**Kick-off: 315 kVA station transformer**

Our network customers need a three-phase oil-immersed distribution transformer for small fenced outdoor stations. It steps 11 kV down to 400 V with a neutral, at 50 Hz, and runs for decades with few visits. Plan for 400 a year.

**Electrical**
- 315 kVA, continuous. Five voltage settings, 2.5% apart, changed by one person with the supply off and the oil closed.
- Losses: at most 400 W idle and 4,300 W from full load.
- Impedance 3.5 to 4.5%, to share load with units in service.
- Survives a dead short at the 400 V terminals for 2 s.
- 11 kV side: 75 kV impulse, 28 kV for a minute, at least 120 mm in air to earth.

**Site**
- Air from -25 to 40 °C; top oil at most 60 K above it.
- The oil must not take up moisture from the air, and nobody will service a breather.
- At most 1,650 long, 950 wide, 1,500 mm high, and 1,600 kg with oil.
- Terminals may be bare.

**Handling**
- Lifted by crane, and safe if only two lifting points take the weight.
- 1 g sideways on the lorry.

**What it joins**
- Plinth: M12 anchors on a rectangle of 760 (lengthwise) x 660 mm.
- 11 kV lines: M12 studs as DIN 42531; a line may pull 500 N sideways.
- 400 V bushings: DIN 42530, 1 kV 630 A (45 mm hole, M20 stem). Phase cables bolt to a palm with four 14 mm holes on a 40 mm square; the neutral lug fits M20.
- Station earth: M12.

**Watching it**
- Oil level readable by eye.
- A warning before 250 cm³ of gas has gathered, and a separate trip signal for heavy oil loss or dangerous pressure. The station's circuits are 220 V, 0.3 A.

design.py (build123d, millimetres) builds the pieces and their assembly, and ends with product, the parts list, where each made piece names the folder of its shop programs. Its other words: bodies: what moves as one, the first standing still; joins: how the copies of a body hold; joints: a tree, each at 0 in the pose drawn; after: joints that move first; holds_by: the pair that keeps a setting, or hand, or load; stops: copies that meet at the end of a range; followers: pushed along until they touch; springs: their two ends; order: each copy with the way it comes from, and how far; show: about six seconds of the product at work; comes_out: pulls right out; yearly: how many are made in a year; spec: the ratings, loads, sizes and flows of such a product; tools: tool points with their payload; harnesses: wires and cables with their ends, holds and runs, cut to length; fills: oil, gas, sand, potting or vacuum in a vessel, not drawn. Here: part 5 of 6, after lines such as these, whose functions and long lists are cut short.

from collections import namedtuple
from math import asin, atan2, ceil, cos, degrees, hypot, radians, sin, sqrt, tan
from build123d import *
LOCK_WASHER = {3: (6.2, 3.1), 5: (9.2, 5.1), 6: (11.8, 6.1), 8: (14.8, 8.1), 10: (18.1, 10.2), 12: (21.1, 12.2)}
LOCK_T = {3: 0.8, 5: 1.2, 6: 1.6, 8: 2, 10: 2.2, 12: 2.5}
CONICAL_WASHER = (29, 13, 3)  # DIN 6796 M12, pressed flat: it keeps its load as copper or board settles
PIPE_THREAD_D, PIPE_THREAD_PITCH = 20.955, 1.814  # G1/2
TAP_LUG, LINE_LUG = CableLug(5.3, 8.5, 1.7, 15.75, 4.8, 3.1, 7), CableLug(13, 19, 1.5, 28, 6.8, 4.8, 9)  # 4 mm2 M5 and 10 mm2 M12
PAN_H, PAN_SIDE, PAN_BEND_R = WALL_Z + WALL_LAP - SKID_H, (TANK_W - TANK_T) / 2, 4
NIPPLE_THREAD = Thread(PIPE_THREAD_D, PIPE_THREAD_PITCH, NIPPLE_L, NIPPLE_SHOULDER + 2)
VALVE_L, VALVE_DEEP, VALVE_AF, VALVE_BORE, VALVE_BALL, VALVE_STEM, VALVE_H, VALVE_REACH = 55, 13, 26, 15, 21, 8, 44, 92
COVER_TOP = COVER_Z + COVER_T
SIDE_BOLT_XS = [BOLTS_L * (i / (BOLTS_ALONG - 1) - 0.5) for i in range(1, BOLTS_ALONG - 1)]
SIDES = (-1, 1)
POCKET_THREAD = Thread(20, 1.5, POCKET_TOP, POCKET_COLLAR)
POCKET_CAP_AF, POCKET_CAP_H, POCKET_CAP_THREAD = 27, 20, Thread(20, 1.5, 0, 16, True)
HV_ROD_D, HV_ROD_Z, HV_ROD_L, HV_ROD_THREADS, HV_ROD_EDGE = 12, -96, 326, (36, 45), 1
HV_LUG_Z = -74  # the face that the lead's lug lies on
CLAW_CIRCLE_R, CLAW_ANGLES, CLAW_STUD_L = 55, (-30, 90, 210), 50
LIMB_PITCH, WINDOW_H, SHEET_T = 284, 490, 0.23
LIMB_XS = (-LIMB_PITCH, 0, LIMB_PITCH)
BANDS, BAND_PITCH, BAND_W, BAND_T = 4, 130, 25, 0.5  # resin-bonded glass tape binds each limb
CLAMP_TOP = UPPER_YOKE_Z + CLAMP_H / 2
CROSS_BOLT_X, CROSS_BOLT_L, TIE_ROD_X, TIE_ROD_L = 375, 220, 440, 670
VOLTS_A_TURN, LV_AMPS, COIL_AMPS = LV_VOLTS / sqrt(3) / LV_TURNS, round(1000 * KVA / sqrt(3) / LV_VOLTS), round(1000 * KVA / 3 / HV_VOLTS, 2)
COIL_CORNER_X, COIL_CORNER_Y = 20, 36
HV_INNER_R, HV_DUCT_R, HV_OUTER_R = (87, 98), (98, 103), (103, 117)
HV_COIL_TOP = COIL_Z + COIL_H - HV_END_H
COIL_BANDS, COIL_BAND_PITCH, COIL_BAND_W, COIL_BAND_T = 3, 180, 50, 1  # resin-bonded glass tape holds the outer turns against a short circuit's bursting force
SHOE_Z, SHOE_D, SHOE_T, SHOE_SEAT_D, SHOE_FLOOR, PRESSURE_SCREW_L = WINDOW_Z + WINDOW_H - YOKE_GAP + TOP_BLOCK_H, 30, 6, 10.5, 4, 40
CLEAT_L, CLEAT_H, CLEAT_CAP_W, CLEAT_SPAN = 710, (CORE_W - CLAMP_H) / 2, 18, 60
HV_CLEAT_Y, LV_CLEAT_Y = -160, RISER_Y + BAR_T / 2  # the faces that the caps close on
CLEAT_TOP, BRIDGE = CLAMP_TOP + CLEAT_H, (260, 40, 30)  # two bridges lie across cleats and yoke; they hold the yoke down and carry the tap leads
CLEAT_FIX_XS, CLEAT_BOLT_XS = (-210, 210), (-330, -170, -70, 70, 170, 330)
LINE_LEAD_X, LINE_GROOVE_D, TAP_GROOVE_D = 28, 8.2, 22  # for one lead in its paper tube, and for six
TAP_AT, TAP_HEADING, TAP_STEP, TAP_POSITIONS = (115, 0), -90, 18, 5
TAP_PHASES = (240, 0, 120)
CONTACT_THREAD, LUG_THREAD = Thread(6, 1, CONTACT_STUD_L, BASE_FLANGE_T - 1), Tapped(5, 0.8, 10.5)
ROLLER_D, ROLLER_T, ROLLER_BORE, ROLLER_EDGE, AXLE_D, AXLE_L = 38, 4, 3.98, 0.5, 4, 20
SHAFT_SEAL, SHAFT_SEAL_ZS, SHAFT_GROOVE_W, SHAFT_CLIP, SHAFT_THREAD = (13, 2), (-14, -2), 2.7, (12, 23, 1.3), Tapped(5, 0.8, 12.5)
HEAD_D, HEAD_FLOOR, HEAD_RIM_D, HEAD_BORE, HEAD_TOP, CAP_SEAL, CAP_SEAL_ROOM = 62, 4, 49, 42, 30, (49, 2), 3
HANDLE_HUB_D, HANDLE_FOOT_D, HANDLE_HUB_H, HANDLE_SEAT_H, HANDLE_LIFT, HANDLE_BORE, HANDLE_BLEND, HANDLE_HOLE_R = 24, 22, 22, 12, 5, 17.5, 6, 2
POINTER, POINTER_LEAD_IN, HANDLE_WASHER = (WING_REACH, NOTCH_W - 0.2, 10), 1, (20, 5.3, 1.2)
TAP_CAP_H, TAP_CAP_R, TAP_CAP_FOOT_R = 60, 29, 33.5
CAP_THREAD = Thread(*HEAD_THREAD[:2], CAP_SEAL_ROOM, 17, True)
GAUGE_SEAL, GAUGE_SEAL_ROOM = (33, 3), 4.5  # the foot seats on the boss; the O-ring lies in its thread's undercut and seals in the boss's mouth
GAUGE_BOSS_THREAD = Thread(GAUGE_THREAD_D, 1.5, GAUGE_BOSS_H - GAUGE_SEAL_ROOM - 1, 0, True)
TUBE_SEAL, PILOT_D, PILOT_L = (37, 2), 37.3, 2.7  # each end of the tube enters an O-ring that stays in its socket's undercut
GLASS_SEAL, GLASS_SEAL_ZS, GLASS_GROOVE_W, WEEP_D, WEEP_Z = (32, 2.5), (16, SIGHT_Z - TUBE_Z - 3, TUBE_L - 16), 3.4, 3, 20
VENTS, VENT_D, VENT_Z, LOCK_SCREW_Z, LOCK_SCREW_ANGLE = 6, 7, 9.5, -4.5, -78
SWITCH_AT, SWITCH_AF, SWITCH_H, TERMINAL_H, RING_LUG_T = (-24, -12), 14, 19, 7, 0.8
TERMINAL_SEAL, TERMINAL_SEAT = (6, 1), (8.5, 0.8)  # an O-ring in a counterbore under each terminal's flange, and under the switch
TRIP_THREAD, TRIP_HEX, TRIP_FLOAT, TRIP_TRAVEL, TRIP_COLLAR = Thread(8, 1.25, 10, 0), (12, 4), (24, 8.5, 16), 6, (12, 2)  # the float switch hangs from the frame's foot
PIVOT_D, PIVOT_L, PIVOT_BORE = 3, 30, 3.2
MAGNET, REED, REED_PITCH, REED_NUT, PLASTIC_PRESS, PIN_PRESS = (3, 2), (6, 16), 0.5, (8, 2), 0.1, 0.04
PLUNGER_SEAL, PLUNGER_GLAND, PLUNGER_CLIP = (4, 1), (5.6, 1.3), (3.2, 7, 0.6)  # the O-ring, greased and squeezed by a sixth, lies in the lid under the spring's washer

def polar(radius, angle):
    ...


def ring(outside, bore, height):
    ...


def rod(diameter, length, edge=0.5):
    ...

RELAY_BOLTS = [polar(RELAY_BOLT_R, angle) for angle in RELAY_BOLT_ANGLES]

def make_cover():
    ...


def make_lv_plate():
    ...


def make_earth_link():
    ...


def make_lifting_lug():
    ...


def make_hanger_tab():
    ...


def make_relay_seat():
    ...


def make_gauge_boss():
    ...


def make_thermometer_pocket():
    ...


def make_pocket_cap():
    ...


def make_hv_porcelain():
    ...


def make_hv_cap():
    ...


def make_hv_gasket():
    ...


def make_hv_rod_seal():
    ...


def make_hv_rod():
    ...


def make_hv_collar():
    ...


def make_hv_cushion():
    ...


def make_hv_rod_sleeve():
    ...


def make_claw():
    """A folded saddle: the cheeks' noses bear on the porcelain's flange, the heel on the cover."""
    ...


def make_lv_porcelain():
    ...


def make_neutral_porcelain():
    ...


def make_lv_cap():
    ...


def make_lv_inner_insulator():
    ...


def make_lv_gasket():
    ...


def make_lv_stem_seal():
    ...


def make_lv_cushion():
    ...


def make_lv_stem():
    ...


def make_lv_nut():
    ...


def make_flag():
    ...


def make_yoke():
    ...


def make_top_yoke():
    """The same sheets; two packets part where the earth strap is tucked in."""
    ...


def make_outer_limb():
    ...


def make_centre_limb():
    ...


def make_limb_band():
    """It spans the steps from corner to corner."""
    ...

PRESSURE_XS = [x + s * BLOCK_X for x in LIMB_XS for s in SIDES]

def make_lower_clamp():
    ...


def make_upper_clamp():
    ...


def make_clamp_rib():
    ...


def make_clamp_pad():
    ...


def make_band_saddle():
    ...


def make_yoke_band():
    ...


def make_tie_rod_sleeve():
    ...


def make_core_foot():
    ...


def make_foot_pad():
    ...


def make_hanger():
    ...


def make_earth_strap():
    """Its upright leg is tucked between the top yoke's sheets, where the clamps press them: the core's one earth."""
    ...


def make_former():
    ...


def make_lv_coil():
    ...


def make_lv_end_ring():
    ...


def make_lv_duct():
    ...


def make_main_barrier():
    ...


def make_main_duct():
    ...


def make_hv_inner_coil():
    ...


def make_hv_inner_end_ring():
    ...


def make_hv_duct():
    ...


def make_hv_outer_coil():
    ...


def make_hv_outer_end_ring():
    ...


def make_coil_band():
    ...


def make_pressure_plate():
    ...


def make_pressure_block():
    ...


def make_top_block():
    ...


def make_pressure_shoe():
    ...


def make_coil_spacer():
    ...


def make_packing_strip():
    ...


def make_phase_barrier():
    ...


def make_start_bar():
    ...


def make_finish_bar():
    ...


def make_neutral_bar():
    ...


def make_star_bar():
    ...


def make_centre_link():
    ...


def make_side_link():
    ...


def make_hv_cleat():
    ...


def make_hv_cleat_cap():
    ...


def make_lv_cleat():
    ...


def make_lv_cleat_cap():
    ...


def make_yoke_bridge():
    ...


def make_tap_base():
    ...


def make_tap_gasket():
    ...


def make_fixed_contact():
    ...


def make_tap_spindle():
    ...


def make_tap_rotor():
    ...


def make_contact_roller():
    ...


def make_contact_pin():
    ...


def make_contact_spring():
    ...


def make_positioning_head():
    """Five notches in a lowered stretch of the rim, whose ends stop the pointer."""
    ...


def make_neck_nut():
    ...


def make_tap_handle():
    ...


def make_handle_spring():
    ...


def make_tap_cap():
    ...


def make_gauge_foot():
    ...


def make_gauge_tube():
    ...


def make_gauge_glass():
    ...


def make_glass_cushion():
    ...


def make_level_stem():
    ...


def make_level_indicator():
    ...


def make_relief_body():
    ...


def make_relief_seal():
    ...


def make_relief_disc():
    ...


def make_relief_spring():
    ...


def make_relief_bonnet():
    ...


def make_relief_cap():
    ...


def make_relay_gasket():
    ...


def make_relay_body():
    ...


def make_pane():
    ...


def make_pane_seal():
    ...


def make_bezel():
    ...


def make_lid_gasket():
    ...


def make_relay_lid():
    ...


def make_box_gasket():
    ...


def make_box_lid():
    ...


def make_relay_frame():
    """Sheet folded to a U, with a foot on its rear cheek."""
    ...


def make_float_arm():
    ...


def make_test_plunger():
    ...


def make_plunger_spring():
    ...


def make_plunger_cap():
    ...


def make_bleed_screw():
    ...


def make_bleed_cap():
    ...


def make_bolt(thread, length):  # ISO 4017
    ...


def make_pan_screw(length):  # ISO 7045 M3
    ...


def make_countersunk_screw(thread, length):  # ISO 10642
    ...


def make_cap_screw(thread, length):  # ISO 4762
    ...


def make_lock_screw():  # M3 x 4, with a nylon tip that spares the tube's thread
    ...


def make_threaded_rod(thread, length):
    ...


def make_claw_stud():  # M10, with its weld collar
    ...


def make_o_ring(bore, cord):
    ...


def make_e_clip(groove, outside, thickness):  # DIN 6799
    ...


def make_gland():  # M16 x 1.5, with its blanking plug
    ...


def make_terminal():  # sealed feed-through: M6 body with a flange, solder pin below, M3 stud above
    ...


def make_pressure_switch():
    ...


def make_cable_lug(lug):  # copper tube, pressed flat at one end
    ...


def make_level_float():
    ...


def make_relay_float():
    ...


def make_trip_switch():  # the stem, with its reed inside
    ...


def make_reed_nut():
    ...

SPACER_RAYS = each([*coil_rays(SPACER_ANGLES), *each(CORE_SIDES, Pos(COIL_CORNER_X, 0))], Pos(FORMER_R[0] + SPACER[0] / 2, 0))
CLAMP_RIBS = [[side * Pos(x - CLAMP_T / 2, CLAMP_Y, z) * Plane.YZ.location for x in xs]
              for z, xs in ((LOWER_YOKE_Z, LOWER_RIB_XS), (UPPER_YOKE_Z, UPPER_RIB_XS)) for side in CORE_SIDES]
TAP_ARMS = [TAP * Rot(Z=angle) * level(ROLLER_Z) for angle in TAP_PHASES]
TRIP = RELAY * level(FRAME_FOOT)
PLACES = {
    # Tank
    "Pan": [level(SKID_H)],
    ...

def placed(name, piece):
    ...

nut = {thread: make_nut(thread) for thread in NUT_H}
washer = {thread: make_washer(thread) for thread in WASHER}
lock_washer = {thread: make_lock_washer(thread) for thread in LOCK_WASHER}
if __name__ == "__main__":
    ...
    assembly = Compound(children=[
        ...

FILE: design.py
        *placed("Cover", make_cover()),  # Cover
        *placed("LV plate", make_lv_plate()),  # LV plate
        *placed("Lifting lug", make_lifting_lug()),  # Lifting lug
        *placed("Hanger tab", make_hanger_tab()),  # Hanger tab
        *placed("Relay seat", make_relay_seat()),  # Relay seat
        *placed("Gauge boss", make_gauge_boss()),  # Gauge boss
        *placed("Thermometer pocket", make_thermometer_pocket()),  # Thermometer pocket
        *placed("Pocket cap", make_pocket_cap()),  # Pocket cap
        *placed("Claw stud", make_claw_stud()),  # Claw stud
        *placed("Earth link", make_earth_link()),  # Earth link
        *placed("Cover washer", washer[10]),  # Cover washer
        *placed("Cover bolt", make_bolt(10, 35)),  # Cover bolt
        *placed("Rim washer", washer[10]),  # Rim washer
        *placed("Cover nut", nut[10]),  # Cover nut
        *placed("HV gasket", make_hv_gasket()),  # HV gasket
        *placed("HV porcelain", make_hv_porcelain()),  # HV porcelain
        *placed("HV rod", make_hv_rod()),  # HV rod
        *placed("HV rod sleeve", make_hv_rod_sleeve()),  # HV rod sleeve
        *placed("HV collar", make_hv_collar()),  # HV collar
        *placed("HV cushion", make_hv_cushion()),  # HV cushion
        *placed("HV rod seal", make_hv_rod_seal()),  # HV rod seal
        *placed("HV cap", make_hv_cap()),  # HV cap
        *placed("HV nut", nut[12]),  # HV nut
        *placed("HV lock washer", lock_washer[12]),  # HV lock washer
        *placed("HV lead nut", nut[12]),  # HV lead nut
        *placed("HV lead washer", washer[12]),  # HV lead washer
        *placed("HV lead lock washer", lock_washer[12]),  # HV lead lock washer
        *placed("Line lug", make_cable_lug(LINE_LUG)),  # Line lug
        *placed("Claw", make_claw()),  # Claw
        *placed("Claw washer", washer[10]),  # Claw washer
        *placed("Claw nut", nut[10]),  # Claw nut
        *placed("LV gasket", make_lv_gasket()),  # LV gasket
        *placed("LV porcelain", make_lv_porcelain()),  # LV porcelain
        *placed("Neutral porcelain", make_neutral_porcelain()),  # Neutral porcelain
        *placed("LV cushion", make_lv_cushion()),  # LV cushion
        *placed("LV inner insulator", make_lv_inner_insulator()),  # LV inner insulator
        *placed("LV stem", make_lv_stem()),  # LV stem
        *placed("LV stem seal", make_lv_stem_seal()),  # LV stem seal
        *placed("LV cap", make_lv_cap()),  # LV cap
        *placed("LV washer", washer[20]),  # LV washer
        *placed("LV nut", make_lv_nut()),  # LV nut
        *placed("Neutral nut", nut[20]),  # Neutral nut
        *placed("Flag", make_flag()),  # Flag
        *placed("Pinch bolt", make_bolt(8, 20)),  # Pinch bolt
        *placed("Yoke", make_yoke()),  # Yoke
        *placed("Top yoke", make_top_yoke()),  # Top yoke
        *placed("Outer limb", make_outer_limb()),  # Outer limb
        *placed("Centre limb", make_centre_limb()),  # Centre limb
        *placed("Limb band", make_limb_band()),  # Limb band
        *placed("Clamp pad", make_clamp_pad()),  # Clamp pad
        *placed("Lower clamp", make_lower_clamp()),  # Lower clamp
        *placed("Upper clamp", make_upper_clamp()),  # Upper clamp
        *placed("Clamp rib", make_clamp_rib()),  # Clamp rib
        *placed("Hanger", make_hanger()),  # Hanger
        *placed("Core foot", make_core_foot()),  # Core foot
        *placed("Foot pad", make_foot_pad()),  # Foot pad
        *placed("Foot bolt", make_bolt(12, 30)),  # Foot bolt
        *placed("Foot lock washer", lock_washer[12]),  # Foot lock washer
        *placed("Foot nut", nut[12]),  # Foot nut
        *placed("Cross bolt", make_threaded_rod(12, CROSS_BOLT_L)),  # Cross bolt
        *placed("Cross lock washer", ring(*CONICAL_WASHER)),  # Cross lock washer
        *placed("Cross nut", nut[12]),  # Cross nut
        *placed("Band saddle", make_band_saddle()),  # Band saddle
        *placed("Yoke band", make_yoke_band()),  # Yoke band
        *placed("Tie rod", make_threaded_rod(12, TIE_ROD_L)),  # Tie rod
        *placed("Tie rod sleeve", make_tie_rod_sleeve()),  # Tie rod sleeve
        *placed("Tie lock washer", ring(*CONICAL_WASHER)),  # Tie lock washer
        *placed("Tie nut", nut[12]),  # Tie nut
        *placed("Hanger bolt", make_bolt(12, 30)),  # Hanger bolt
        *placed("Hanger lock washer", ring(*CONICAL_WASHER)),  # Hanger lock washer
        *placed("Hanger nut", nut[12]),  # Hanger nut
        *placed("Earth strap", make_earth_strap()),  # Earth strap
        *placed("Strap washer", washer[10]),  # Strap washer
        *placed("Strap bolt", make_bolt(10, 25)),  # Strap bolt
        *placed("Strap lock washer", lock_washer[10]),  # Strap lock washer
        *placed("Strap nut", nut[10]),  # Strap nut
        *placed("Former", make_former()),  # Former
        *placed("Start bar", make_start_bar()),  # Start bar
        *placed("LV coil", make_lv_coil()),  # LV coil
        *placed("LV end ring", make_lv_end_ring()),  # LV end ring
        *placed("Finish bar", make_finish_bar()),  # Finish bar
        *placed("LV duct", make_lv_duct()),  # LV duct
        *placed("Main barrier", make_main_barrier()),  # Main barrier
        *placed("Main duct", make_main_duct()),  # Main duct
        *placed("HV inner coil", make_hv_inner_coil()),  # HV inner coil
        *placed("HV inner end ring", make_hv_inner_end_ring()),  # HV inner end ring
        *placed("HV duct", make_hv_duct()),  # HV duct
        *placed("HV outer coil", make_hv_outer_coil()),  # HV outer coil
        *placed("HV outer end ring", make_hv_outer_end_ring()),  # HV outer end ring
        *placed("Coil band", make_coil_band()),  # Coil band
        *placed("Packing strip", make_packing_strip()),  # Packing strip
        *placed("Coil spacer", make_coil_spacer()),  # Coil spacer
        *placed("Pressure plate", make_pressure_plate()),  # Pressure plate
        *placed("Pressure block", make_pressure_block()),  # Pressure block
        *placed("Top block", make_top_block()),  # Top block
        *placed("Pressure shoe", make_pressure_shoe()),  # Pressure shoe
        *placed("Pressure screw", make_bolt(10, PRESSURE_SCREW_L)),  # Pressure screw
        *placed("Pressure lock washer", lock_washer[10]),  # Pressure lock washer
        *placed("Pressure lock nut", nut[10]),  # Pressure lock nut
        *placed("Pressure nut", nut[10]),  # Pressure nut
        *placed("Phase barrier", make_phase_barrier()),  # Phase barrier
        *placed("Star bar", make_star_bar()),  # Star bar
        *placed("Neutral bar", make_neutral_bar()),  # Neutral bar
        *placed("Side link", make_side_link()),  # Side link
        *placed("Centre link", make_centre_link()),  # Centre link
        *placed("Bar washer", ring(*CONICAL_WASHER)),  # Bar washer
        *placed("Bar bolt", make_bolt(12, 40)),  # Bar bolt
        *placed("Bar nut", nut[12]),  # Bar nut
        *placed("HV cleat", make_hv_cleat()),  # HV cleat
        *placed("HV cleat cap", make_hv_cleat_cap()),  # HV cleat cap
        *placed("LV cleat", make_lv_cleat()),  # LV cleat
        *placed("LV cleat cap", make_lv_cleat_cap()),  # LV cleat cap
        *placed("Yoke bridge", make_yoke_bridge()),  # Yoke bridge
        *placed("Fixing washer", washer[8]),  # Fixing washer
        *placed("Fixing bolt", make_bolt(8, 80)),  # Fixing bolt
        *placed("Fixing lock washer", lock_washer[8]),  # Fixing lock washer
        *placed("Fixing nut", nut[8]),  # Fixing nut
        *placed("Cleat bolt", make_bolt(8, 90)),  # Cleat bolt
        *placed("Cleat nut", nut[8]),  # Cleat nut
        *placed("Tap base", make_tap_base()),  # Tap base
        *placed("Tap gasket", make_tap_gasket()),  # Tap gasket
        *placed("Fixed contact", make_fixed_contact()),  # Fixed contact
        *placed("Contact washer", washer[6]),  # Contact washer
        *placed("Contact lock washer", lock_washer[6]),  # Contact lock washer
        *placed("Contact nut", nut[6]),  # Contact nut
        *placed("Tap lug", make_cable_lug(TAP_LUG)),  # Tap lug
        *placed("Lug lock washer", lock_washer[5]),  # Lug lock washer
        *placed("Lug screw", make_bolt(5, 10)),  # Lug screw
        *placed("Tap spindle", make_tap_spindle()),  # Tap spindle
        *placed("Tap rotor", make_tap_rotor()),  # Tap rotor
        *placed("Shaft seal", make_o_ring(*SHAFT_SEAL)),  # Shaft seal
        *placed("Shaft clip", make_e_clip(*SHAFT_CLIP)),  # Shaft clip
        *placed("Contact spring", make_contact_spring()),  # Contact spring
        *placed("Contact pin", make_contact_pin()),  # Contact pin
        *placed("Roller axle", rod(AXLE_D, AXLE_L, 0.4)),  # Roller axle
        *placed("Contact roller", make_contact_roller()),  # Contact roller
        *placed("Positioning head", make_positioning_head()),  # Positioning head
        *placed("Head seal", make_o_ring(*CAP_SEAL)),  # Head seal
        *placed("Cap seal", make_o_ring(*CAP_SEAL)),  # Cap seal
        *placed("Neck nut", make_neck_nut()),  # Neck nut
        *placed("Tap handle", make_tap_handle()),  # Tap handle
        *placed("Handle spring", make_handle_spring()),  # Handle spring
        *placed("Handle washer", ring(*HANDLE_WASHER)),  # Handle washer
        *placed("Handle lock washer", lock_washer[5]),  # Handle lock washer
        *placed("Handle screw", make_bolt(5, 12)),  # Handle screw
        *placed("Tap cap", make_tap_cap()),  # Tap cap
        *placed("Gauge seal", make_o_ring(*GAUGE_SEAL)),  # Gauge seal
        *placed("Gauge foot", make_gauge_foot()),  # Gauge foot
        *placed("Gauge tube", make_gauge_tube()),  # Gauge tube
        *placed("Tube seal", make_o_ring(*TUBE_SEAL)),  # Tube seal
        *placed("Glass seal", make_o_ring(*GLASS_SEAL)),  # Glass seal
        *placed("Glass cushion", make_glass_cushion()),  # Glass cushion
        *placed("Gauge glass", make_gauge_glass()),  # Gauge glass
        *placed("Level float", make_level_float()),  # Level float
        *placed("Level stem", make_level_stem()),  # Level stem
        *placed("Level indicator", make_level_indicator()),  # Level indicator
        *placed("Relief body", make_relief_body()),  # Relief body
        *placed("Lock screw", make_lock_screw()),  # Lock screw
        *placed("Relief seal", make_relief_seal()),  # Relief seal
        *placed("Relief disc", make_relief_disc()),  # Relief disc
        *placed("Relief spring", make_relief_spring()),  # Relief spring
        *placed("Relief bonnet", make_relief_bonnet()),  # Relief bonnet
        *placed("Relief cap", make_relief_cap()),  # Relief cap
        *placed("Relay gasket", make_relay_gasket()),  # Relay gasket
        *placed("Relay body", make_relay_body()),  # Relay body
        *placed("Relay washer", washer[6]),  # Relay washer
        *placed("Relay bolt", make_bolt(6, 25)),  # Relay bolt
        *placed("Pane seal", make_pane_seal()),  # Pane seal
        *placed("Pane", make_pane()),  # Pane
        *placed("Bezel", make_bezel()),  # Bezel
        *placed("Bezel screw", make_countersunk_screw(3, 10)),  # Bezel screw
        *placed("Lid gasket", make_lid_gasket()),  # Lid gasket
        *placed("Relay lid", make_relay_lid()),  # Relay lid
        *placed("Lid screw", make_cap_screw(5, 16)),  # Lid screw
        *placed("Terminal seal", make_o_ring(*TERMINAL_SEAL)),  # Terminal seal
        *placed("Relay terminal", make_terminal()),  # Relay terminal
        *placed("Terminal nut", nut[3]),  # Terminal nut
        *placed("Pressure switch", make_pressure_switch()),  # Pressure switch
        *placed("Gland", make_gland()),  # Gland
        *placed("Box gasket", make_box_gasket()),  # Box gasket
        *placed("Box lid", make_box_lid()),  # Box lid
        *placed("Box screw", make_pan_screw(12)),  # Box screw
        *placed("Relay frame", make_relay_frame()),  # Relay frame
        *placed("Frame lock washer", lock_washer[3]),  # Frame lock washer
        *placed("Frame screw", make_pan_screw(6)),  # Frame screw
        *placed("Relay pin", rod(PIVOT_D, PIVOT_L, 0.3)),  # Relay pin
        *placed("Float arm", make_float_arm()),  # Float arm
        *placed("Relay float", make_relay_float()),  # Relay float
        *placed("Float screw", make_pan_screw(30)),  # Float screw
        *placed("Magnet", rod(*MAGNET, 0.15)),  # Magnet
        *placed("Reed switch", rod(*REED)),  # Reed switch
        *placed("Reed nut", make_reed_nut()),  # Reed nut
        *placed("Trip switch", make_trip_switch()),  # Trip switch
        *placed("Trip float", ring(*TRIP_FLOAT)),  # Trip float
        *placed("Trip nut", nut[8]),  # Trip nut
        *placed("Test plunger", make_test_plunger()),  # Test plunger
        *placed("Plunger seal", make_o_ring(*PLUNGER_SEAL)),  # Plunger seal
        *placed("Plunger washer", washer[4]),  # Plunger washer
        *placed("Plunger clip", make_e_clip(*PLUNGER_CLIP)),  # Plunger clip
        *placed("Plunger spring", make_plunger_spring()),  # Plunger spring
        *placed("Plunger cap", make_plunger_cap()),  # Plunger cap
        *placed("Bleed screw", make_bleed_screw()),  # Bleed screw
        *placed("Bleed cap", make_bleed_cap()),  # Bleed cap
        *placed("Relay earth washer", washer[6]),  # Relay earth washer
        *placed("Relay earth screw", make_cap_screw(6, 8)),  # Relay earth screw
    ])


# ======== The product
STEEL, STAINLESS, BRASS, COPPER, ALUMINIUM = "mild steel S235", "stainless steel 304", "brass C360", "copper ETP", "aluminium 6061-T6"
CORE_STEEL, NITRILE, GLASS, MOULDING = "grain-oriented electrical steel", "rubber NBR", "borosilicate glass 3.3", "BMC"
WOUND_PAPER, BOARD, WOOD = "insulation winding", "laminated pressboard", "densified wood"
PAINT, PRIMER, GLAZE, GREY_RUBBER, CORE_GREY = "#d3d9dc paint", "#8a2a20 paint", "#301113 porcelain", "#8e979e rubber", "#565b62 steel"
PAPER, GLASS_TAPE, MOULDED, TINNED, YELLOW_ZINC = "#b98a52 paper", "#6fb98f plastic", "#5a3420 plastic", "tin", "#aaa574 steel"
BRASS_PART = {"material": "brass", "finish": TINNED}
INSULATING_PART = {"material": "PA6-GF30", "finish": "#d8d2b8 plastic"}
BALL_VALVE = "ball valve G1/2, female, lever, DN 15, 30 bar"
FLOAT_SWITCH = "miniature upright float switch M8 for oil, float 24 x 16, shuts as the level falls, 250 V 0.5 A, with leads"
ABOVE, BELOW, AHEAD, BEHIND, WEST, EAST = [0, 0, 1], [0, 0, -1], [0, -1, 0], [0, 1, 0], [-1, 0, 0], [1, 0, 0]
PHASES = {1: "A", 2: "B", 3: "C"}


def made(name, material, finish, **more):
    return name, {"folder": name.lower().replace(" ", "_"), "material": material, "finish": finish, **more}


def bought(name, sold_as, **more):
    return name, {"bought": sold_as, **more}


def bought_lock_washer(name, thread):
    (outside, bore), thick = LOCK_WASHER[thread], LOCK_T[thread]
    return bought(name, f"spring lock washer M{thread}, DIN 127 B, {bore} x {outside} x {thick}", material="spring steel", finish="zinc steel",
                  grams=round(0.0055 * (outside**2 - bore**2) * thick, 1))


def bought_conical_washer(name):
    return bought(name, "conical spring washer M12, DIN 6796, 13 x 29 x 3", material="spring steel", finish="zinc steel", grams=12)


def male(diameter, pitch, start, end, spot=(0, 0)):
    return {"male": True, "d": diameter, "pitch": pitch, "from": [*spot, start], "to": [*spot, end]}


def female(*sizes):
    return {**male(*sizes), "male": False}


def cut(*threads):
    return [{**male(*thread[:4]), "male": not thread.inside} for thread in threads]


def copies(name, *numbers):
    return [f"{name}-{n}" for n in numbers or range(1, len(PLACES[name]) + 1)]


def batch(n, size):
    """The numbers of the nth set of so many copies."""
    return range((n - 1) * size + 1, n * size + 1)


def point(frame, x=0, y=0, z=0):
    return list((frame * Pos(x, y, z)).position)


def heading(angle):
    return [*polar(1, angle), 0]


def put(name, way, travel, *numbers):
    return {"put": [name] if name.startswith("@") else copies(name, *numbers), "from": way, "travel": travel}


def first(name, number=1):
    return {"put": copies(name, number)}


def in_place(how, name, *numbers):
    return {"put": copies(name, *numbers), "in_place": how}


def group(name, *steps):
    return {"group": name, "steps": list(steps)}


def joined(how, *pairs):
    return [[a, b, how] for a, b in pairs]


ARM_WAYS = [heading(TAP_HEADING + angle) for angle in TAP_PHASES]
ACROSS, ALONG = ((1, AHEAD), (2, BEHIND)), ((1, WEST), (2, EAST))

TANK_STEPS = [
    first("Pan"), put("Pan end", ABOVE, PAN_H), put("Skid", BELOW, 20), put("Locator", ABOVE, PAN_H),
    put("Side stiffener", ABOVE, 60), put("End stiffener", ABOVE, 60), put("Drain nipple", BEHIND, 20), put("Earth stud", BEHIND, 20),
    *[put("End fin wall", way, 30, n) for n, way in ALONG], *[put("Side fin wall", way, 30, n) for n, way in ACROSS],
    *[put("Wall corner", way, 200, *batch(n, 2)) for n, way in ACROSS],
    *[put("End fin rod", way, 20, *batch(n, 2)) for n, way in ALONG], *[put("Side fin rod", way, 20, *batch(n, 2)) for n, way in ACROSS],
    *[put(name, ABOVE, 70) for name in ("Side collar", "End collar", "Side rim", "End rim", "Side stop bar", "End stop bar")],
    *[put(name, BEHIND, 20) for name in ("Rating carrier", "Rating plate", "Rivet")],
    put("Earth washer", BEHIND, 200, 1), put("Earth washer", BEHIND, 200, 2), put("Earth nut", BEHIND, 200), put("Valve ring", BEHIND, 200),
    {"put": ["Drain valve-1", "Drain lever-1"], "from": BEHIND, "travel": 200}, put("Plug ring", BEHIND, 120), put("Drain plug", BEHIND, 120),
    put("Cover gasket", ABOVE, 20)]


def coil_steps(n):  # the foil is welded to its bars clear of the paper, and is wound on the former together with the end rings
    return group(f"coil {PHASES[n]}", first("Start bar", n), in_place("wound", "LV coil", n), put("Finish bar", BEHIND, 80, n),
                 put("Former", BELOW, 480, n), in_place("wound", "LV end ring", *batch(n, 2)),
                 *[in_place("wound", name, n) for name in ("LV duct", "Main barrier", "Main duct", "HV inner coil", "HV duct", "HV outer coil")],
                 in_place("wound", "HV inner end ring", *batch(n, 2)), in_place("wound", "HV outer end ring", *batch(n, 2)),
                 in_place("wound", "Coil band", *batch(n, COIL_BANDS)))


def ribs_of(clamp):
    """The numbers of the ribs of the first to the fourth clamp."""
    before = sum(len(ribs) for ribs in CLAMP_RIBS[:clamp - 1])
    return range(before + 1, before + len(CLAMP_RIBS[clamp - 1]) + 1)


def yoke_pressing_steps(n):
    return [put("Cross bolt", AHEAD, 300, *batch(n, 2)),
            *[put(name, way, 100, *batch(2 * n - 2 + side, 2)) for name in ("Cross lock washer", "Cross nut") for side, way in ACROSS],
            in_place("wound", "Yoke band", *batch(n, 2))]


def into_clamp(name, lift, way, *numbers):
    return {"put": copies(name, *numbers), "path": [[0, 0, lift], [0, 90 * way[1], 0]]}


def upper_clamp_steps(name, n, way, *more):
    screws = batch(n, len(PRESSURE_XS))
    return [group(name, first("Upper clamp", n), put("Clamp rib", way, 40, *ribs_of(n + 2)), put("Hanger", [0, -way[1], 0], 20, *batch(n, 2)),
                  put("Band saddle", way, 20, *batch(n + 2, 2)),
                  *[into_clamp(part, 35, way, *screws) for part in ("Pressure lock washer", "Pressure lock nut", "Pressure screw")],
                  put("Pressure nut", BELOW, 30, *screws), *more),
            put(f"@{name}", ABOVE, 320)]


def cleat_bolt_steps(n, way):
    numbers = batch(n, len(CLEAT_BOLT_XS))
    return [put("Cleat bolt", way, 180, *numbers), {"put": copies("Cleat nut", *numbers), "path": [[0, -13 * way[1], 0], [0, 0, 85], [0, 200 * way[1], 0]]}]


def under_rim(name, way):
    """The washers or nuts of one edge come in over its fins, then up onto their bolts."""
    def edge(x, y, _):
        return WEST if x < SIDE_BOLT_XS[0] else EAST if x > SIDE_BOLT_XS[-1] else AHEAD if y < 0 else BEHIND

    numbers = [n for n, place in enumerate(PLACES[name], 1) if edge(*place.position) == way]
    return {"put": copies(name, *numbers), "path": [[0, 0, -18], [220 * along for along in way]]}


TAP_STEPS = group(
    "tap changer", first("Tap base"), put("Fixed contact", BELOW, 20), *[put(name, ABOVE, 90) for name in ("Contact washer", "Contact lock washer", "Contact nut")],
    group("rotor", first("Tap spindle"), put("Tap rotor", BELOW, 20), put("Shaft seal", ABOVE, 70, 1), put("Shaft seal", ABOVE, 70, 2),
          *[put(name, way, 50, n) for name in ("Contact spring", "Contact pin") for n, way in zip(PHASES, ARM_WAYS)],
          put("Roller axle", BELOW, 30), put("Contact roller", BELOW, 20, *batch(1, 3)), put("Contact roller", ABOVE, 140, *batch(2, 3))),
    put("@rotor", BELOW, 150), put("Shaft clip", BEHIND, 90), put("Tap gasket", ABOVE, 70))

COVER_STEPS = group(
    "cover", first("Cover"), *[put(name, ABOVE, 170) for name in ("LV plate", "Relay seat", "Gauge boss", "Lifting lug", "Thermometer pocket", "Claw stud")],
    put("Hanger tab", BELOW, 100), put("Pocket cap", ABOVE, 60),
    *[step for n, phase in PHASES.items() for step in (
        group(f"HV bushing {phase}", first("HV rod", n), put("HV collar", ABOVE, 110, n), in_place("wound", "HV rod sleeve", n),
              *[put(name, ABOVE, 300, n) for name in ("HV cushion", "HV porcelain", "HV rod seal", "HV cap", "HV nut", "HV lock washer")],
              put("HV nut", ABOVE, 40, n + 3), put("HV lead nut", BELOW, 40, n), put("HV gasket", BELOW, 110, n)),
        put(f"@HV bushing {phase}", ABOVE, 340))],
    *[{"put": copies(name, i + 1, i + 4, i + 7), "path": [[0, 0, 20], [*polar(25, angle), 0], [0, 0, 230]]}
      for name in ("Claw", "Claw washer", "Claw nut") for i, angle in enumerate(CLAW_ANGLES)],
    *[put(name, ABOVE, 240) for name in ("LV gasket", "LV porcelain", "Neutral porcelain")],
    *[put(name, BELOW, 240) for name in ("LV cushion", "LV inner insulator", "LV stem")],
    put("LV stem seal", ABOVE, 200), put("LV cap", ABOVE, 200), put("LV washer", ABOVE, 200, *batch(1, 4)), put("LV nut", ABOVE, 200),
    *[put(name, ABOVE, 200, n) for name, n in (("Neutral nut", 1), ("Neutral nut", 2), ("LV washer", 5), ("LV washer", 6), ("Neutral nut", 3))],
    put("Flag", ABOVE, 140), {"put": copies("Pinch bolt"), "path": [[30, 0, 0], [0, 120, 0]]},
    TAP_STEPS, put("@tap changer", BELOW, 160),
    *[put(name, ABOVE, 240) for name in ("Head seal", "Positioning head", "Cap seal", "Neck nut", "Tap handle", "Handle spring", "Handle washer",
                                         "Handle lock washer", "Handle screw", "Tap cap")])

ACTIVE_STEPS = group(  # limbs and yokes are laid a few sheets at a time, not as blocks
    "active part", first("Yoke"), *[put("Clamp pad", way, 20, n) for n, way in ACROSS],
    *[step for n, way in ACROSS for step in (group(f"lower clamp {n}", first("Lower clamp", n), put("Clamp rib", way, 40, *ribs_of(n)), put("Band saddle", way, 20, *batch(n, 2))),
                                             put(f"@lower clamp {n}", way, 20))],
    put("Outer limb", ABOVE, 200), put("Centre limb", ABOVE, 720), *yoke_pressing_steps(1), in_place("wound", "Limb band"),
    put("Foot pad", BELOW, 20), put("Core foot", BELOW, 60), put("Foot bolt", BELOW, 80),
    *[{"put": copies(name, *batch(n, 2)), "path": [[0, 0, 25], [0, 60 * way[1], 0]]} for name in ("Foot lock washer", "Foot nut") for n, way in ACROSS],
    put("Pressure block", ABOVE, 700), put("Pressure plate", ABOVE, 700, *batch(1, 3)), put("Coil spacer", ABOVE, 700, *batch(1, 3 * len(SPACER_RAYS))),
    *[step for n, phase in PHASES.items() for step in (coil_steps(n), put(f"@coil {phase}", ABOVE, 700))],
    put("Packing strip", ABOVE, 700), put("Coil spacer", ABOVE, 220, *batch(2, 3 * len(SPACER_RAYS))), put("Pressure plate", ABOVE, 220, *batch(2, 3)),
    put("Phase barrier", ABOVE, 700), put("Top block", ABOVE, 200), put("Pressure shoe", ABOVE, 200),
    group("top yoke", first("Top yoke"), put("Earth strap", BELOW, 90)), put("@top yoke", ABOVE, 200), put("Clamp pad", ABOVE, 200, 3, 4),
    *upper_clamp_steps("front clamp", 1, AHEAD),

    *upper_clamp_steps("rear clamp", 2, BEHIND, *[into_clamp(name, 30, BEHIND, 1) for name in ("Strap lock washer", "Strap bolt")]),
    *[into_clamp(name, -18, BEHIND, 1) for name in ("Strap washer", "Strap nut")],
    *yoke_pressing_steps(2), *[put("Tie rod sleeve", way, 100, *batch(n, 2)) for n, way in ACROSS], put("Tie rod", ABOVE, 860),
    *[{"put": copies(name, *batch(n, 2)), "path": [[0, 0, -25], [0, 90 * way[1], 0]]} for name in ("Tie lock washer", "Tie nut") for n, way in ACROSS],
    put("Tie lock washer", ABOVE, 200, *batch(2, 4)), put("Tie nut", ABOVE, 200, *batch(2, 4)),
    put("Star bar", ABOVE, 220), put("Neutral bar", BEHIND, 60),
    put("HV cleat", ABOVE, 200), {"put": copies("LV cleat"), "path": [[0, 0, 40], [0, -100, 0], [0, 0, 170]]},
    put("Yoke bridge", ABOVE, 200), put("Fixing washer", ABOVE, 200), put("Fixing bolt", ABOVE, 220),
    *[{"put": copies(name, *batch(n, 2)), "path": [[0, 0, -20], [0, 100 * way[1], 0]]} for name in ("Fixing lock washer", "Fixing nut") for n, way in ACROSS],
    put("LV cleat cap", EAST, 820), *cleat_bolt_steps(2, BEHIND),
    {"put": copies("Centre link") + copies("Side link"), "path": [[0, -12, 0], [0, 0, 150]]}, COVER_STEPS, put("@cover", ABOVE, 120),
    *[put(name, way, 220, *batch(n, 2)) for name in ("Hanger lock washer", "Hanger bolt") for n, way in ACROSS],
    *[{"put": copies("Hanger nut", n), "path": [[0, -45 * sy, 0], [170 * sx, 0, 0]]} for n, sx, sy in ((1, 1, -1), (2, -1, -1), (3, -1, 1), (4, 1, 1))],
    *[put(name, AHEAD, 440, 1, 2, 3, 4) for name in ("Bar washer", "Bar bolt")],
    *[{"put": copies(name, 5, 6, 7), "path": [[0, -42, 0], [0, 0, -70], [0, -380, 0]]} for name in ("Bar washer", "Bar bolt")],
    put("Bar washer", BEHIND, 120, *batch(2, 7)), put("Bar nut", BEHIND, 120),
    *[put(name, BELOW, 20) for name in ("Tap lug", "Lug lock washer", "Lug screw")],
    *[put(name, BELOW, 30) for name in ("Line lug", "HV lead washer", "HV lead lock washer")], put("HV lead nut", BELOW, 30, *batch(2, 3)),
    put("HV cleat cap", AHEAD, 100), *cleat_bolt_steps(1, AHEAD))

GAUGE_STEPS = group(
    "gauge", first("Gauge foot"), put("Gauge seal", BELOW, 25), put("Tube seal", ABOVE, 20, 1), put("Glass cushion", ABOVE, 20, 1),
    group("sight tube", first("Gauge tube"), put("Glass seal", BELOW, 25, 1), put("Glass seal", ABOVE, 150, 2), put("Glass seal", ABOVE, 25, 3)),
    put("@sight tube", ABOVE, 20), put("Gauge glass", ABOVE, 250),
    group("level float", first("Level float"), put("Level stem", ABOVE, 20), put("Level indicator", ABOVE, 20)), put("@level float", ABOVE, 220),
    group("relief valve", first("Relief body"), put("Tube seal", BELOW, 20, 2), put("Glass cushion", BELOW, 20, 2),
          *[put(name, ABOVE, 30) for name in ("Relief seal", "Relief disc", "Relief spring", "Relief bonnet", "Relief cap")]),
    put("@relief valve", ABOVE, 20), put("Lock screw", heading(LOCK_SCREW_ANGLE), 20))

RELAY_STEPS = group(
    "relay", first("Relay body"), put("Pane seal", AHEAD, 30, 1), put("Pane", AHEAD, 30), put("Pane seal", AHEAD, 30, 2),
    put("Bezel", AHEAD, 30), put("Bezel screw", AHEAD, 30), put("Lid gasket", ABOVE, 20),
    group("relay lid", first("Relay lid"), put("Terminal seal", ABOVE, 50), put("Relay terminal", ABOVE, 50), put("Pressure switch", ABOVE, 50), put("Terminal nut", ABOVE, 40),
          *[put(name, ABOVE, 70) for name in ("Plunger seal", "Plunger washer", "Plunger spring", "Test plunger")], put("Plunger clip", WEST, 90),
          put("Relay frame", BELOW, 30), put("Frame lock washer", BELOW, 80), put("Frame screw", BELOW, 80), put("Reed switch", BEHIND, 50), put("Reed nut", BEHIND, 50),
          {"put": ["Trip switch-1", "Trip float-1"], "from": BELOW, "travel": 30}, {"put": copies("Trip nut"), "path": [[0, 0, 12], [0, -80, 0]]},
          group("relay float", first("Float arm"), put("Magnet", BEHIND, 10), put("Relay float", WEST, 10), put("Float screw", WEST, 40)),
          {"put": ["@relay float"], "path": [[0, 0, -30], [0, -80, 0]]}, put("Relay pin", AHEAD, 80), put("Gland", WEST, 20),
          *[put(name, ABOVE, 70) for name in ("Plunger cap", "Bleed screw", "Bleed cap", "Relay earth washer", "Relay earth screw", "Box gasket", "Box lid", "Box screw")]),
    put("@relay lid", ABOVE, 130), put("Lid screw", ABOVE, 80))

ORDER = [  # the active part is dried and its pressure screws are taken up before it goes in, and the oil goes in last, under vacuum
    *TANK_STEPS, ACTIVE_STEPS, put("@active part", ABOVE, 1000),
    put("Earth link", BEHIND, 200), put("Cover washer", ABOVE, 250), put("Cover bolt", ABOVE, 280),
    *[under_rim(name, way) for name in ("Rim washer", "Cover nut") for _, way in ACROSS + ALONG],
    GAUGE_STEPS, put("@gauge", ABOVE, 250), put("Relay gasket", ABOVE, 300), RELAY_STEPS, put("@relay", ABOVE, 300),
    *[{"put": copies(name, n), "path": [[0, 0, lift], [160 * x / abs(x), 0, 0]]}
      for name, lift in (("Relay washer", 5), ("Relay bolt", 25.5)) for n, (x, y) in enumerate(RELAY_BOLTS, 1)]]

CLAMPS = copies("Lower clamp") + copies("Upper clamp")
JOINS = [
    # MAG fillet and lap seams, with 309L wire at the earth stud; the claw studs are arc-welded studs.
    # The tank's seams run on round its corners, oil-tight; only the chief pairs are listed, and the beads are not drawn
    *joined("weld", *[(f"{wall} {upper}-{n}", f"{wall} {lower}-{n}") for wall in ("Side", "End") for n in (1, 2)
                      for upper, lower in (("collar", "fin wall"), ("rim", "collar"), ("stop bar", "rim"))],
            *zip(copies("Wall corner"), copies("Side fin wall", 1, 1, 2, 2)), *zip(copies("Wall corner"), copies("End fin wall", 2, 1, 1, 2)),
            *zip(copies("End fin wall"), copies("Pan end")), *zip(copies("End stiffener"), copies("Pan end")),
            *[(copy, "Pan-1") for name in ("Side fin wall", "Pan end", "Side stiffener", "Drain nipple", "Skid", "Locator", "Earth stud") for copy in copies(name)],
            *[(f"Side {name}-{a}", f"End {name}-{b}") for name in ("stiffener", "collar", "rim") for a in (1, 2) for b in (1, 2)], ("Rating carrier-1", "Side fin wall-2"),
            *[(f"{wall} fin rod-{k}", f"{wall} fin wall-{n}") for wall in ("Side", "End") for n in (1, 2) for k in batch(n, 2)],
            *[(copy, "Cover-1") for name in ("Lifting lug", "Hanger tab", "Relay seat", "Gauge boss", "Thermometer pocket", "Claw stud") for copy in copies(name)],
            *[(f"Clamp rib-{k}", clamp) for n, clamp in enumerate(CLAMPS, 1) for k in ribs_of(n)],
            *[(f"Hanger-{k}", f"Upper clamp-{n}") for n in (1, 2) for k in batch(n, 2)]),
    # Butt-welded from both sides with 309L wire, and dressed flush
    *joined("weld", ("LV plate-1", "Cover-1")),
    # TIG seams between the foil's ends and its bars
    *joined("weld", *zip(copies("Start bar"), copies("LV coil")), *zip(copies("Finish bar"), copies("LV coil"))),
    # Torch brazed
    *joined("solder", *[(copy, "Star bar-1") for copy in copies("Finish bar") + copies("Neutral bar")], *zip(copies("HV collar"), copies("HV rod"))),
    # Diamond-dotted paper bonds each coil into one block in the drying oven
    *joined("glue", *[pair for inner, outer in (("Former", "LV coil"), ("LV coil", "LV duct"), ("LV duct", "Main barrier"), ("Main barrier", "Main duct"),
                                                ("Main duct", "HV inner coil"), ("HV inner coil", "HV duct"), ("HV duct", "HV outer coil"))
                      for pair in zip(copies(outer), copies(inner))],
            *[(f"{part} end ring-{k}", f"{part} coil-{n}") for part in ("LV", "HV inner", "HV outer") for n in PHASES for k in batch(n, 2)]),
    # The glass tape's own resin cures in that oven
    *joined("glue", *[(f"Limb band-{k}", limb) for n, limb in enumerate(("Outer limb-1", "Centre limb-1", "Outer limb-2"), 1) for k in batch(n, BANDS)],
            *[(f"Yoke band-{k}", yoke) for n, yoke in enumerate(("Yoke-1", "Top yoke-1"), 1) for k in batch(n, 2)],
            *[(f"Coil band-{k}", f"HV outer coil-{n}") for n in PHASES for k in batch(n, COIL_BANDS)]),
    # Oil-proof glue holds paper, board and wood in place until they are clamped
    *joined("glue", *[(f"Packing strip-{k}", f"Former-{n}") for n in PHASES for k in batch(n, 4)],
            *[(f"{block}-{k}", f"Pressure plate-{n + above}") for block, above in (("Pressure block", 0), ("Top block", 3)) for n in PHASES for k in batch(n, 4)],
            *[(f"Coil spacer-{k}", f"Pressure plate-{n}") for n in batch(1, 6) for k in batch(n, len(SPACER_RAYS))],
            *zip(copies("HV rod sleeve"), copies("HV rod")), *zip(copies("Foot pad"), copies("Core foot")),
            *zip(copies("Clamp pad"), CLAMPS), *zip(copies("Tie rod sleeve"), copies("Tie rod")),
            *[(f"Band saddle-{k}", clamp) for n, clamp in enumerate(CLAMPS, 1) for k in batch(n, 2)], *zip(copies("Phase barrier"), copies("Pressure plate", 1, 3)),
            *zip(copies("Coil spacer")[::len(SPACER_RAYS)], copies("LV end ring", 1, 3, 5, 2, 4, 6))),
    # Epoxy, which also locks the red cap's thread and the gauge tube's lower one
    *joined("glue", ("Relief seal-1", "Relief body-1"), ("Relief cap-1", "Relief disc-1"), ("Gauge tube-1", "Gauge foot-1"),
            ("Glass cushion-1", "Gauge foot-1"), ("Glass cushion-2", "Relief body-1")),
    *joined("overmould", ("Tap rotor-1", "Tap spindle-1")),
    *joined("press", ("Magnet-1", "Float arm-1"), *[(copy, "Relay frame-1") for copy in copies("Relay pin")],
            *zip(copies("Contact roller"), 2 * copies("Roller axle")))]

# Circuits
# 11 kV, 16.5 A: each HV rod feeds the start of its own inner coil and the finish of the phase before it (delta, 9.5 A a coil).
# Taps 1, 3, 5 end the inner coil, taps 2, 4, 6 begin the outer one, and the phase's rollers bridge two neighbours.
# 400 V, 455 A: foil, start bar, link, stem and flag; the finish bars meet in the star bar, which leads to the neutral stem.
# Alarm and trip, from the station's 220 V at 0.3 A: the alarm reed and the trip's float switch each lie between two terminals in the relay's box,
# and the pressure switch beside the float switch.
# Earth: yoke, strap, upper clamp, hangers, tabs, cover, earth links, tank, earth stud; each bolted face on the way is masked from the paint.
# Fuses and breaker stand in the station, upstream of the bushings.
# The 11 kV leads are dressed so that 14 of oil and paper, enough for a test at 35 kV, lies between phases, between line and tap leads, and to earth.
HV_LEAD = "4 mm2 paper-lapped brown"
LEAD_TUBE, BUNDLE_TUBE, LAPPED = "brown crepe paper conduit 5.5", "brown crepe paper conduit 16", "brown crepe paper tape"  # where no tube fits, tape is lapped to 2 thick
LEAD_YS = {"inner": -COIL_CORNER_Y - sum(HV_INNER_R) / 2, "outer": -COIL_CORNER_Y - sum(HV_OUTER_R) / 2}
CRANK_ZS, GRIP_Z = (HV_COIL_TOP + 20, HV_COIL_TOP + 52), CLAMP_TOP + CLEAT_H / 2
TAP_LEAD_Z, TAP_LEAD_Y, TAP_FAN_R, TAP_GATHER_Z = CLEAT_TOP + BRIDGE[2] + TAP_GROOVE_D / 2, 52.5, 105, CLAMP_TOP - 40
TAP_ARCH_Z = TAP_LEAD_Z + 22  # the tap leads arch over the delta's long link
TAP_RISERS, TAP_TAILS, LINE_RISERS = {"inner": 118, "outer": 110}, (110, 85, 72, 72, 85, 110), {"start": 173, "finish": 165}
LINE_FORK_Z, DELTA_Z, DELTA_TURN_X, DELTA_TURN_Z = CLEAT_TOP + 70, CLEAT_TOP + 20, LIMB_PITCH + 60, CLEAT_TOP + 46
LONG_LINK_Y, LONG_LINK_Z, TAPE_PITCH = HV_CLEAT_Y + 24, CLEAT_TOP + LINE_GROOVE_D / 2, 130
LONG_LINK_TAPES = [TAPE_PITCH * (2 - i) for i in range(5)]


def cleat_hold(x):
    return {"by": "HV cleat cap-1", "at": [x, HV_CLEAT_Y, GRIP_Z], "along": ABOVE}


def taped(on, at):
    return {"by": "tape", "on": on, "at": at, "along": EAST}


def coil_lead(section, n, offset):
    """Leads are welded to the wire while the coil is on the winder."""
    coil = f"HV {section} coil-{n}"
    return {"on": coil, "after": coil, "by": "weld", "at": [LIMB_XS[n - 1] + offset, LEAD_YS[section], HV_COIL_TOP], "out": ABOVE, "row": EAST, "pitch": 5}


def crank(end):
    """A lead steps forward from its coil, to pass the upper clamp."""
    x, y, _ = end["at"]
    return [x, y, CRANK_ZS[0]], [x, HV_CLEAT_Y, CRANK_ZS[1]]


def lug_end(on, name, n, lug, stud):
    place = PLACES[name][n - 1]
    return {"on": f"{on}-{n}", "drawn": f"{name}-{n}", "by": f"ring M{stud}", "at": point(place, lug.reach, 0, lug.tube / 2), "out": list(place.x_axis.direction), "row": BELOW}


def dressed(cover, *via):
    return {"via": list(via), "dressed": True, "cover": cover}


def tap_harness(n, lengths, via, along):
    """The six tap leads of a phase; those of the far phase are taped to a bridge on their way."""
    x, ends = LIMB_XS[n - 1], {section: coil_lead(section, n, 0) for section in LEAD_YS}
    tape = {"tape": taped("Yoke bridge-1", [CLEAT_FIX_XS[0], TAP_LEAD_Y, TAP_LEAD_Z])} if lengths[1:] else {}
    return {
        "name": f"Taps {PHASES[n]}", "after": "@cover",
        "ends": {**ends, **{f"tap{i}": lug_end("Fixed contact", "Tap lug", k, TAP_LUG, LUG_THREAD.d) for i, k in enumerate(batch(n, 6), 1)}},
        "holds": {"gather": {"at": [x, HV_CLEAT_Y, TAP_GATHER_Z], "along": ABOVE}, "cleat": cleat_hold(x), **tape,
                  "fan": {"at": [*point(TAP_ARMS[n - 1], TAP_FAN_R)[:2], TAP_LEAD_Z], "along": along}},
        "runs": [*[dressed(LAPPED, section, length, *crank(ends[section]), "gather") for section, length in TAP_RISERS.items()],
                 dressed(BUNDLE_TUBE, "gather", GRIP_Z - TAP_GATHER_Z, "cleat"),
                 dressed(BUNDLE_TUBE, "cleat", lengths[0], [x, HV_CLEAT_Y, TAP_ARCH_Z], [*via, TAP_LEAD_Z], *tape, *lengths[1:], "fan"),
                 *[{"via": ["fan", tail, f"tap{i}"], "cover": LAPPED} for i, tail in enumerate(TAP_TAILS, 1)]],
        "wires": [[f"{PHASES[n]}{i}", f"{'inner' if i % 2 else 'outer'}.{(i + 1) // 2}", f"tap{i}.1", HV_LEAD, COIL_AMPS] for i in batch(1, 6)]}


def line_harness(n, before, spans, tail):
    """From a bushing's rod to the start of its own coil, and by a link of the delta to the finish of the phase before it."""
    ends = {"start": coil_lead("inner", n, -LINE_LEAD_X), "finish": coil_lead("outer", before, LINE_LEAD_X)}
    own, other = (end["at"][0] for end in ends.values())
    if before < n:  # between neighbours the link spans free
        tapes, link = {}, [spans[0], [other, HV_CLEAT_Y, DELTA_Z], [own - 6, HV_CLEAT_Y, DELTA_Z]]
    else:  # the long link turns behind the risers, and is taped along the cleat
        tapes = {f"tape{i}": taped("HV cleat-1", [x, LONG_LINK_Y, LONG_LINK_Z]) for i, x in enumerate(LONG_LINK_TAPES, 1)}
        link = [spans[0], [other, HV_CLEAT_Y, DELTA_TURN_Z], *[[DELTA_TURN_X, LONG_LINK_Y, z] for z in (DELTA_TURN_Z, LONG_LINK_Z)],
                *[word for tape in tapes for word in (TAPE_PITCH, tape)][1:], spans[1], [own, LONG_LINK_Y, LONG_LINK_Z]]
    return {
        "name": f"Line {PHASES[n]}", "after": "@cover",
        "ends": {"rod": lug_end("HV rod", "Line lug", n, LINE_LUG, HV_ROD_D), **ends},
        "holds": {"own": cleat_hold(own), "other": cleat_hold(other), "fork": {"at": [own, HV_CLEAT_Y, LINE_FORK_Z], "along": ABOVE}, **tapes},
        "runs": [dressed(LEAD_TUBE, "start", LINE_RISERS["start"], *crank(ends["start"]), "own", LINE_FORK_Z - GRIP_Z, "fork"),
                 dressed(LEAD_TUBE, "finish", LINE_RISERS["finish"], *crank(ends["finish"]), "other", *link, "fork"),
                 dressed(LAPPED, "fork", tail, [own, HV_CLEAT_Y, COVER_TOP + HV_LUG_Z - LINE_LUG.tube / 2], "rod")],
        "wires": [[PHASES[n], "rod.1", f"{end}.1", HV_LEAD, COIL_AMPS] for end in ends]}


def pin_ends(terminals):
    return {f"t{k}": {"on": f"Relay terminal-{k}", "by": "solder", "at": point(PLACES["Relay terminal"][k - 1], 0, 0.8, -10), "out": BEHIND} for k in terminals}


def reed_wires(name, colour, terminals):
    return [[f"{name} {i}", f"reed.{i}", f"t{k}.1", f"AWG24 PTFE {colour}", 0.3] for i, k in enumerate(terminals, 1)]


def alarm_harness(lengths):
    terminals = batch(1, 2)
    return {
        "name": "Alarm", "after": "Reed switch-1",
        "ends": {"reed": {"on": "Reed switch-1", "by": "lead", "at": point(PLACES["Reed switch"][0], z=REED[1]), "out": BEHIND, "row": EAST, "pitch": 1.5}, **pin_ends(terminals)},
        "holds": {},
        "runs": [["reed", length, f"t{k}"] for k, length in zip(terminals, lengths)],
        "wires": reed_wires("Alarm", "yellow", terminals)}


def trip_harness(to_tie, lengths):
    """The float switch's leads go round the frame's leg and are tied behind it, out of the upper float's way."""
    terminals = batch(2, 2)
    return {
        "name": "Trip", "after": "Trip nut-1",
        "ends": {"reed": {"on": "Trip switch-1", "by": "lead", "at": point(TRIP, z=TRIP_THREAD.start), "out": ABOVE, "row": BEHIND, "pitch": 1.5}, **pin_ends(terminals)},
        "holds": {"tie": {"tie": "Relay frame-1", "at": point(TRIP, 0, 16, 21), "along": ABOVE}},
        "runs": [{"via": ["reed", to_tie, point(TRIP, z=16), point(TRIP, 14, 8, 15), point(TRIP, 12, 18, 13), point(TRIP, 0, 17, 12), "tie"], "dressed": True},
                 *[["tie", length, point(TRIP, -12, 19, 42), f"t{k}"] for k, length in zip(terminals, lengths)]],
        "wires": reed_wires("Trip", "red", terminals)}


def switch_harness(lengths):
    """The pressure switch's leads go under the nuts of the trip terminals."""
    terminals = batch(2, 2)
    return {
        "name": "Pressure trip", "after": "Pressure switch-1",
        "ends": {"switch": {"on": "Pressure switch-1", "by": "lead", "at": point(PLACES["Pressure switch"][0], 0.5 - SWITCH_AF / 2, 0, 14), "out": WEST, "row": ABOVE, "pitch": 1.5},
                 **{f"t{k}": {"on": f"Relay terminal-{k}", "by": "ring M3", "at": point(PLACES["Relay terminal"][k - 1], z=TERMINAL_H), "out": WEST, "row": ABOVE}
                    for k in terminals}},
        "holds": {},
        "runs": [["switch", length, f"t{k}"] for k, length in zip(terminals, lengths)],
        "wires": [[f"Trip {i}", f"switch.{i}", f"t{k}.1", "AWG24 PTFE red", 0.3] for i, k in enumerate(terminals, 1)]}


HARNESSES = [
    tap_harness(1, (305, 234), (LIMB_XS[0], TAP_LEAD_Y), EAST), tap_harness(2, (216,), (25, -75), heading(-18)),
    tap_harness(3, (309,), (LIMB_XS[2], TAP_LEAD_Y), WEST),
    line_harness(1, 3, (200, 114), 95), line_harness(2, 1, (292,), 53), line_harness(3, 2, (292,), 53),
    alarm_harness((55, 65)), trip_harness(50, (76, 81)), switch_harness((38, 31))]

CAP_OFF, PLUNGER_CAP_OFF, BLEED_OPEN, BLEED_OUT, BLEED_CAP_OFF = 360 * TAP_CAP_H / CAP_THREAD.pitch, 360 * 45, 360 * 2, 360 * 12, 360 * 10
PLUG_OUT = 360 * 12
HANDLE_UP = {"tap cap": CAP_OFF, "handle lift": HANDLE_LIFT}

product = {
    "name": "Three-phase oil-immersed distribution transformer, 315 kVA, 11/0.4 kV",
    "yearly": 400,
    "pieces": dict([
        # Tank
        made("Pan", STEEL, PAINT),
        made("Pan end", STEEL, PAINT),
        made("Side stiffener", STEEL, PAINT),
        made("End stiffener", STEEL, PAINT),
        made("Skid", STEEL, PAINT),
        made("Side fin wall", "steel HC340LA", PAINT),
        made("End fin wall", "steel HC340LA", PAINT),
        made("Wall corner", "steel DC01", PAINT),
        made("Side fin rod", STEEL, PAINT),
        made("End fin rod", STEEL, PAINT),
        made("Side collar", STEEL, PAINT),
        made("End collar", STEEL, PAINT),
        made("Side rim", STEEL, PAINT),
        made("End rim", STEEL, PAINT),
        made("Side stop bar", STEEL, PAINT),
        made("End stop bar", STEEL, PAINT),
        made("Locator", STEEL, PAINT),
        made("Drain nipple", STEEL, PAINT, threads=cut(NIPPLE_THREAD)),
        made("Earth stud", STAINLESS, "stainless steel"),
        made("Rating carrier", STEEL, PAINT),
        made("Rating plate", STAINLESS, "stainless steel"),
        bought("Rivet", "RIVET 3x3"),
        bought("Earth washer", "ISO7089 M12"),
        bought("Earth nut", "ISO4032 M12"),
        bought("Drain valve", BALL_VALVE, material="brass", finish="nickel", grams=170,
               threads=[{"male": False, "d": PIPE_THREAD_D, "pitch": PIPE_THREAD_PITCH, "from": [s * VALVE_L / 2, 0, 0], "to": [s * (VALVE_L / 2 - VALVE_DEEP), 0, 0]} for s in SIDES]),
        bought("Drain lever", BALL_VALVE, material="steel", finish="red", grams=50),
        *[bought(name, "sealing ring DIN 7603 A 21 x 26 x 2, copper", material="copper", finish="copper", grams=3.3) for name in ("Valve ring", "Plug ring")],
        bought("Drain plug", "screw plug DIN908 G1/2, steel, hexagon socket 10", material=STEEL, finish="zinc steel", grams=46.4,
               threads=[male(PIPE_THREAD_D, PIPE_THREAD_PITCH, -2.7, -14)]),
        made("Cover gasket", NITRILE, "black rubber"),
        # Cover
        made("Cover", STEEL, PAINT),
        made("LV plate", STAINLESS, PAINT),
        made("Lifting lug", STEEL, PAINT),
        made("Hanger tab", STEEL, PAINT),
        made("Relay seat", STEEL, PAINT),
        made("Gauge boss", STEEL, PAINT, threads=cut(GAUGE_BOSS_THREAD)),
        made("Thermometer pocket", STEEL, PAINT, threads=cut(POCKET_THREAD)),
        made("Pocket cap", BRASS, "nickel", threads=cut(POCKET_CAP_THREAD)),
        bought("Claw stud", f"weld stud M10 x {CLAW_STUD_L}, ISO 13918, steel 4.8", material=STEEL, finish="zinc steel", grams=27, threads=[male(10, 1.5, 4, CLAW_STUD_L)]),
        made("Earth link", COPPER, TINNED),
        bought("Cover washer", "ISO7089 M10", finish=YELLOW_ZINC),
        bought("Cover bolt", "ISO4017 M10x35", finish=YELLOW_ZINC),
        bought("Rim washer", "ISO7089 M10", finish=YELLOW_ZINC),
        bought("Cover nut", "ISO4032 M10", finish=YELLOW_ZINC),
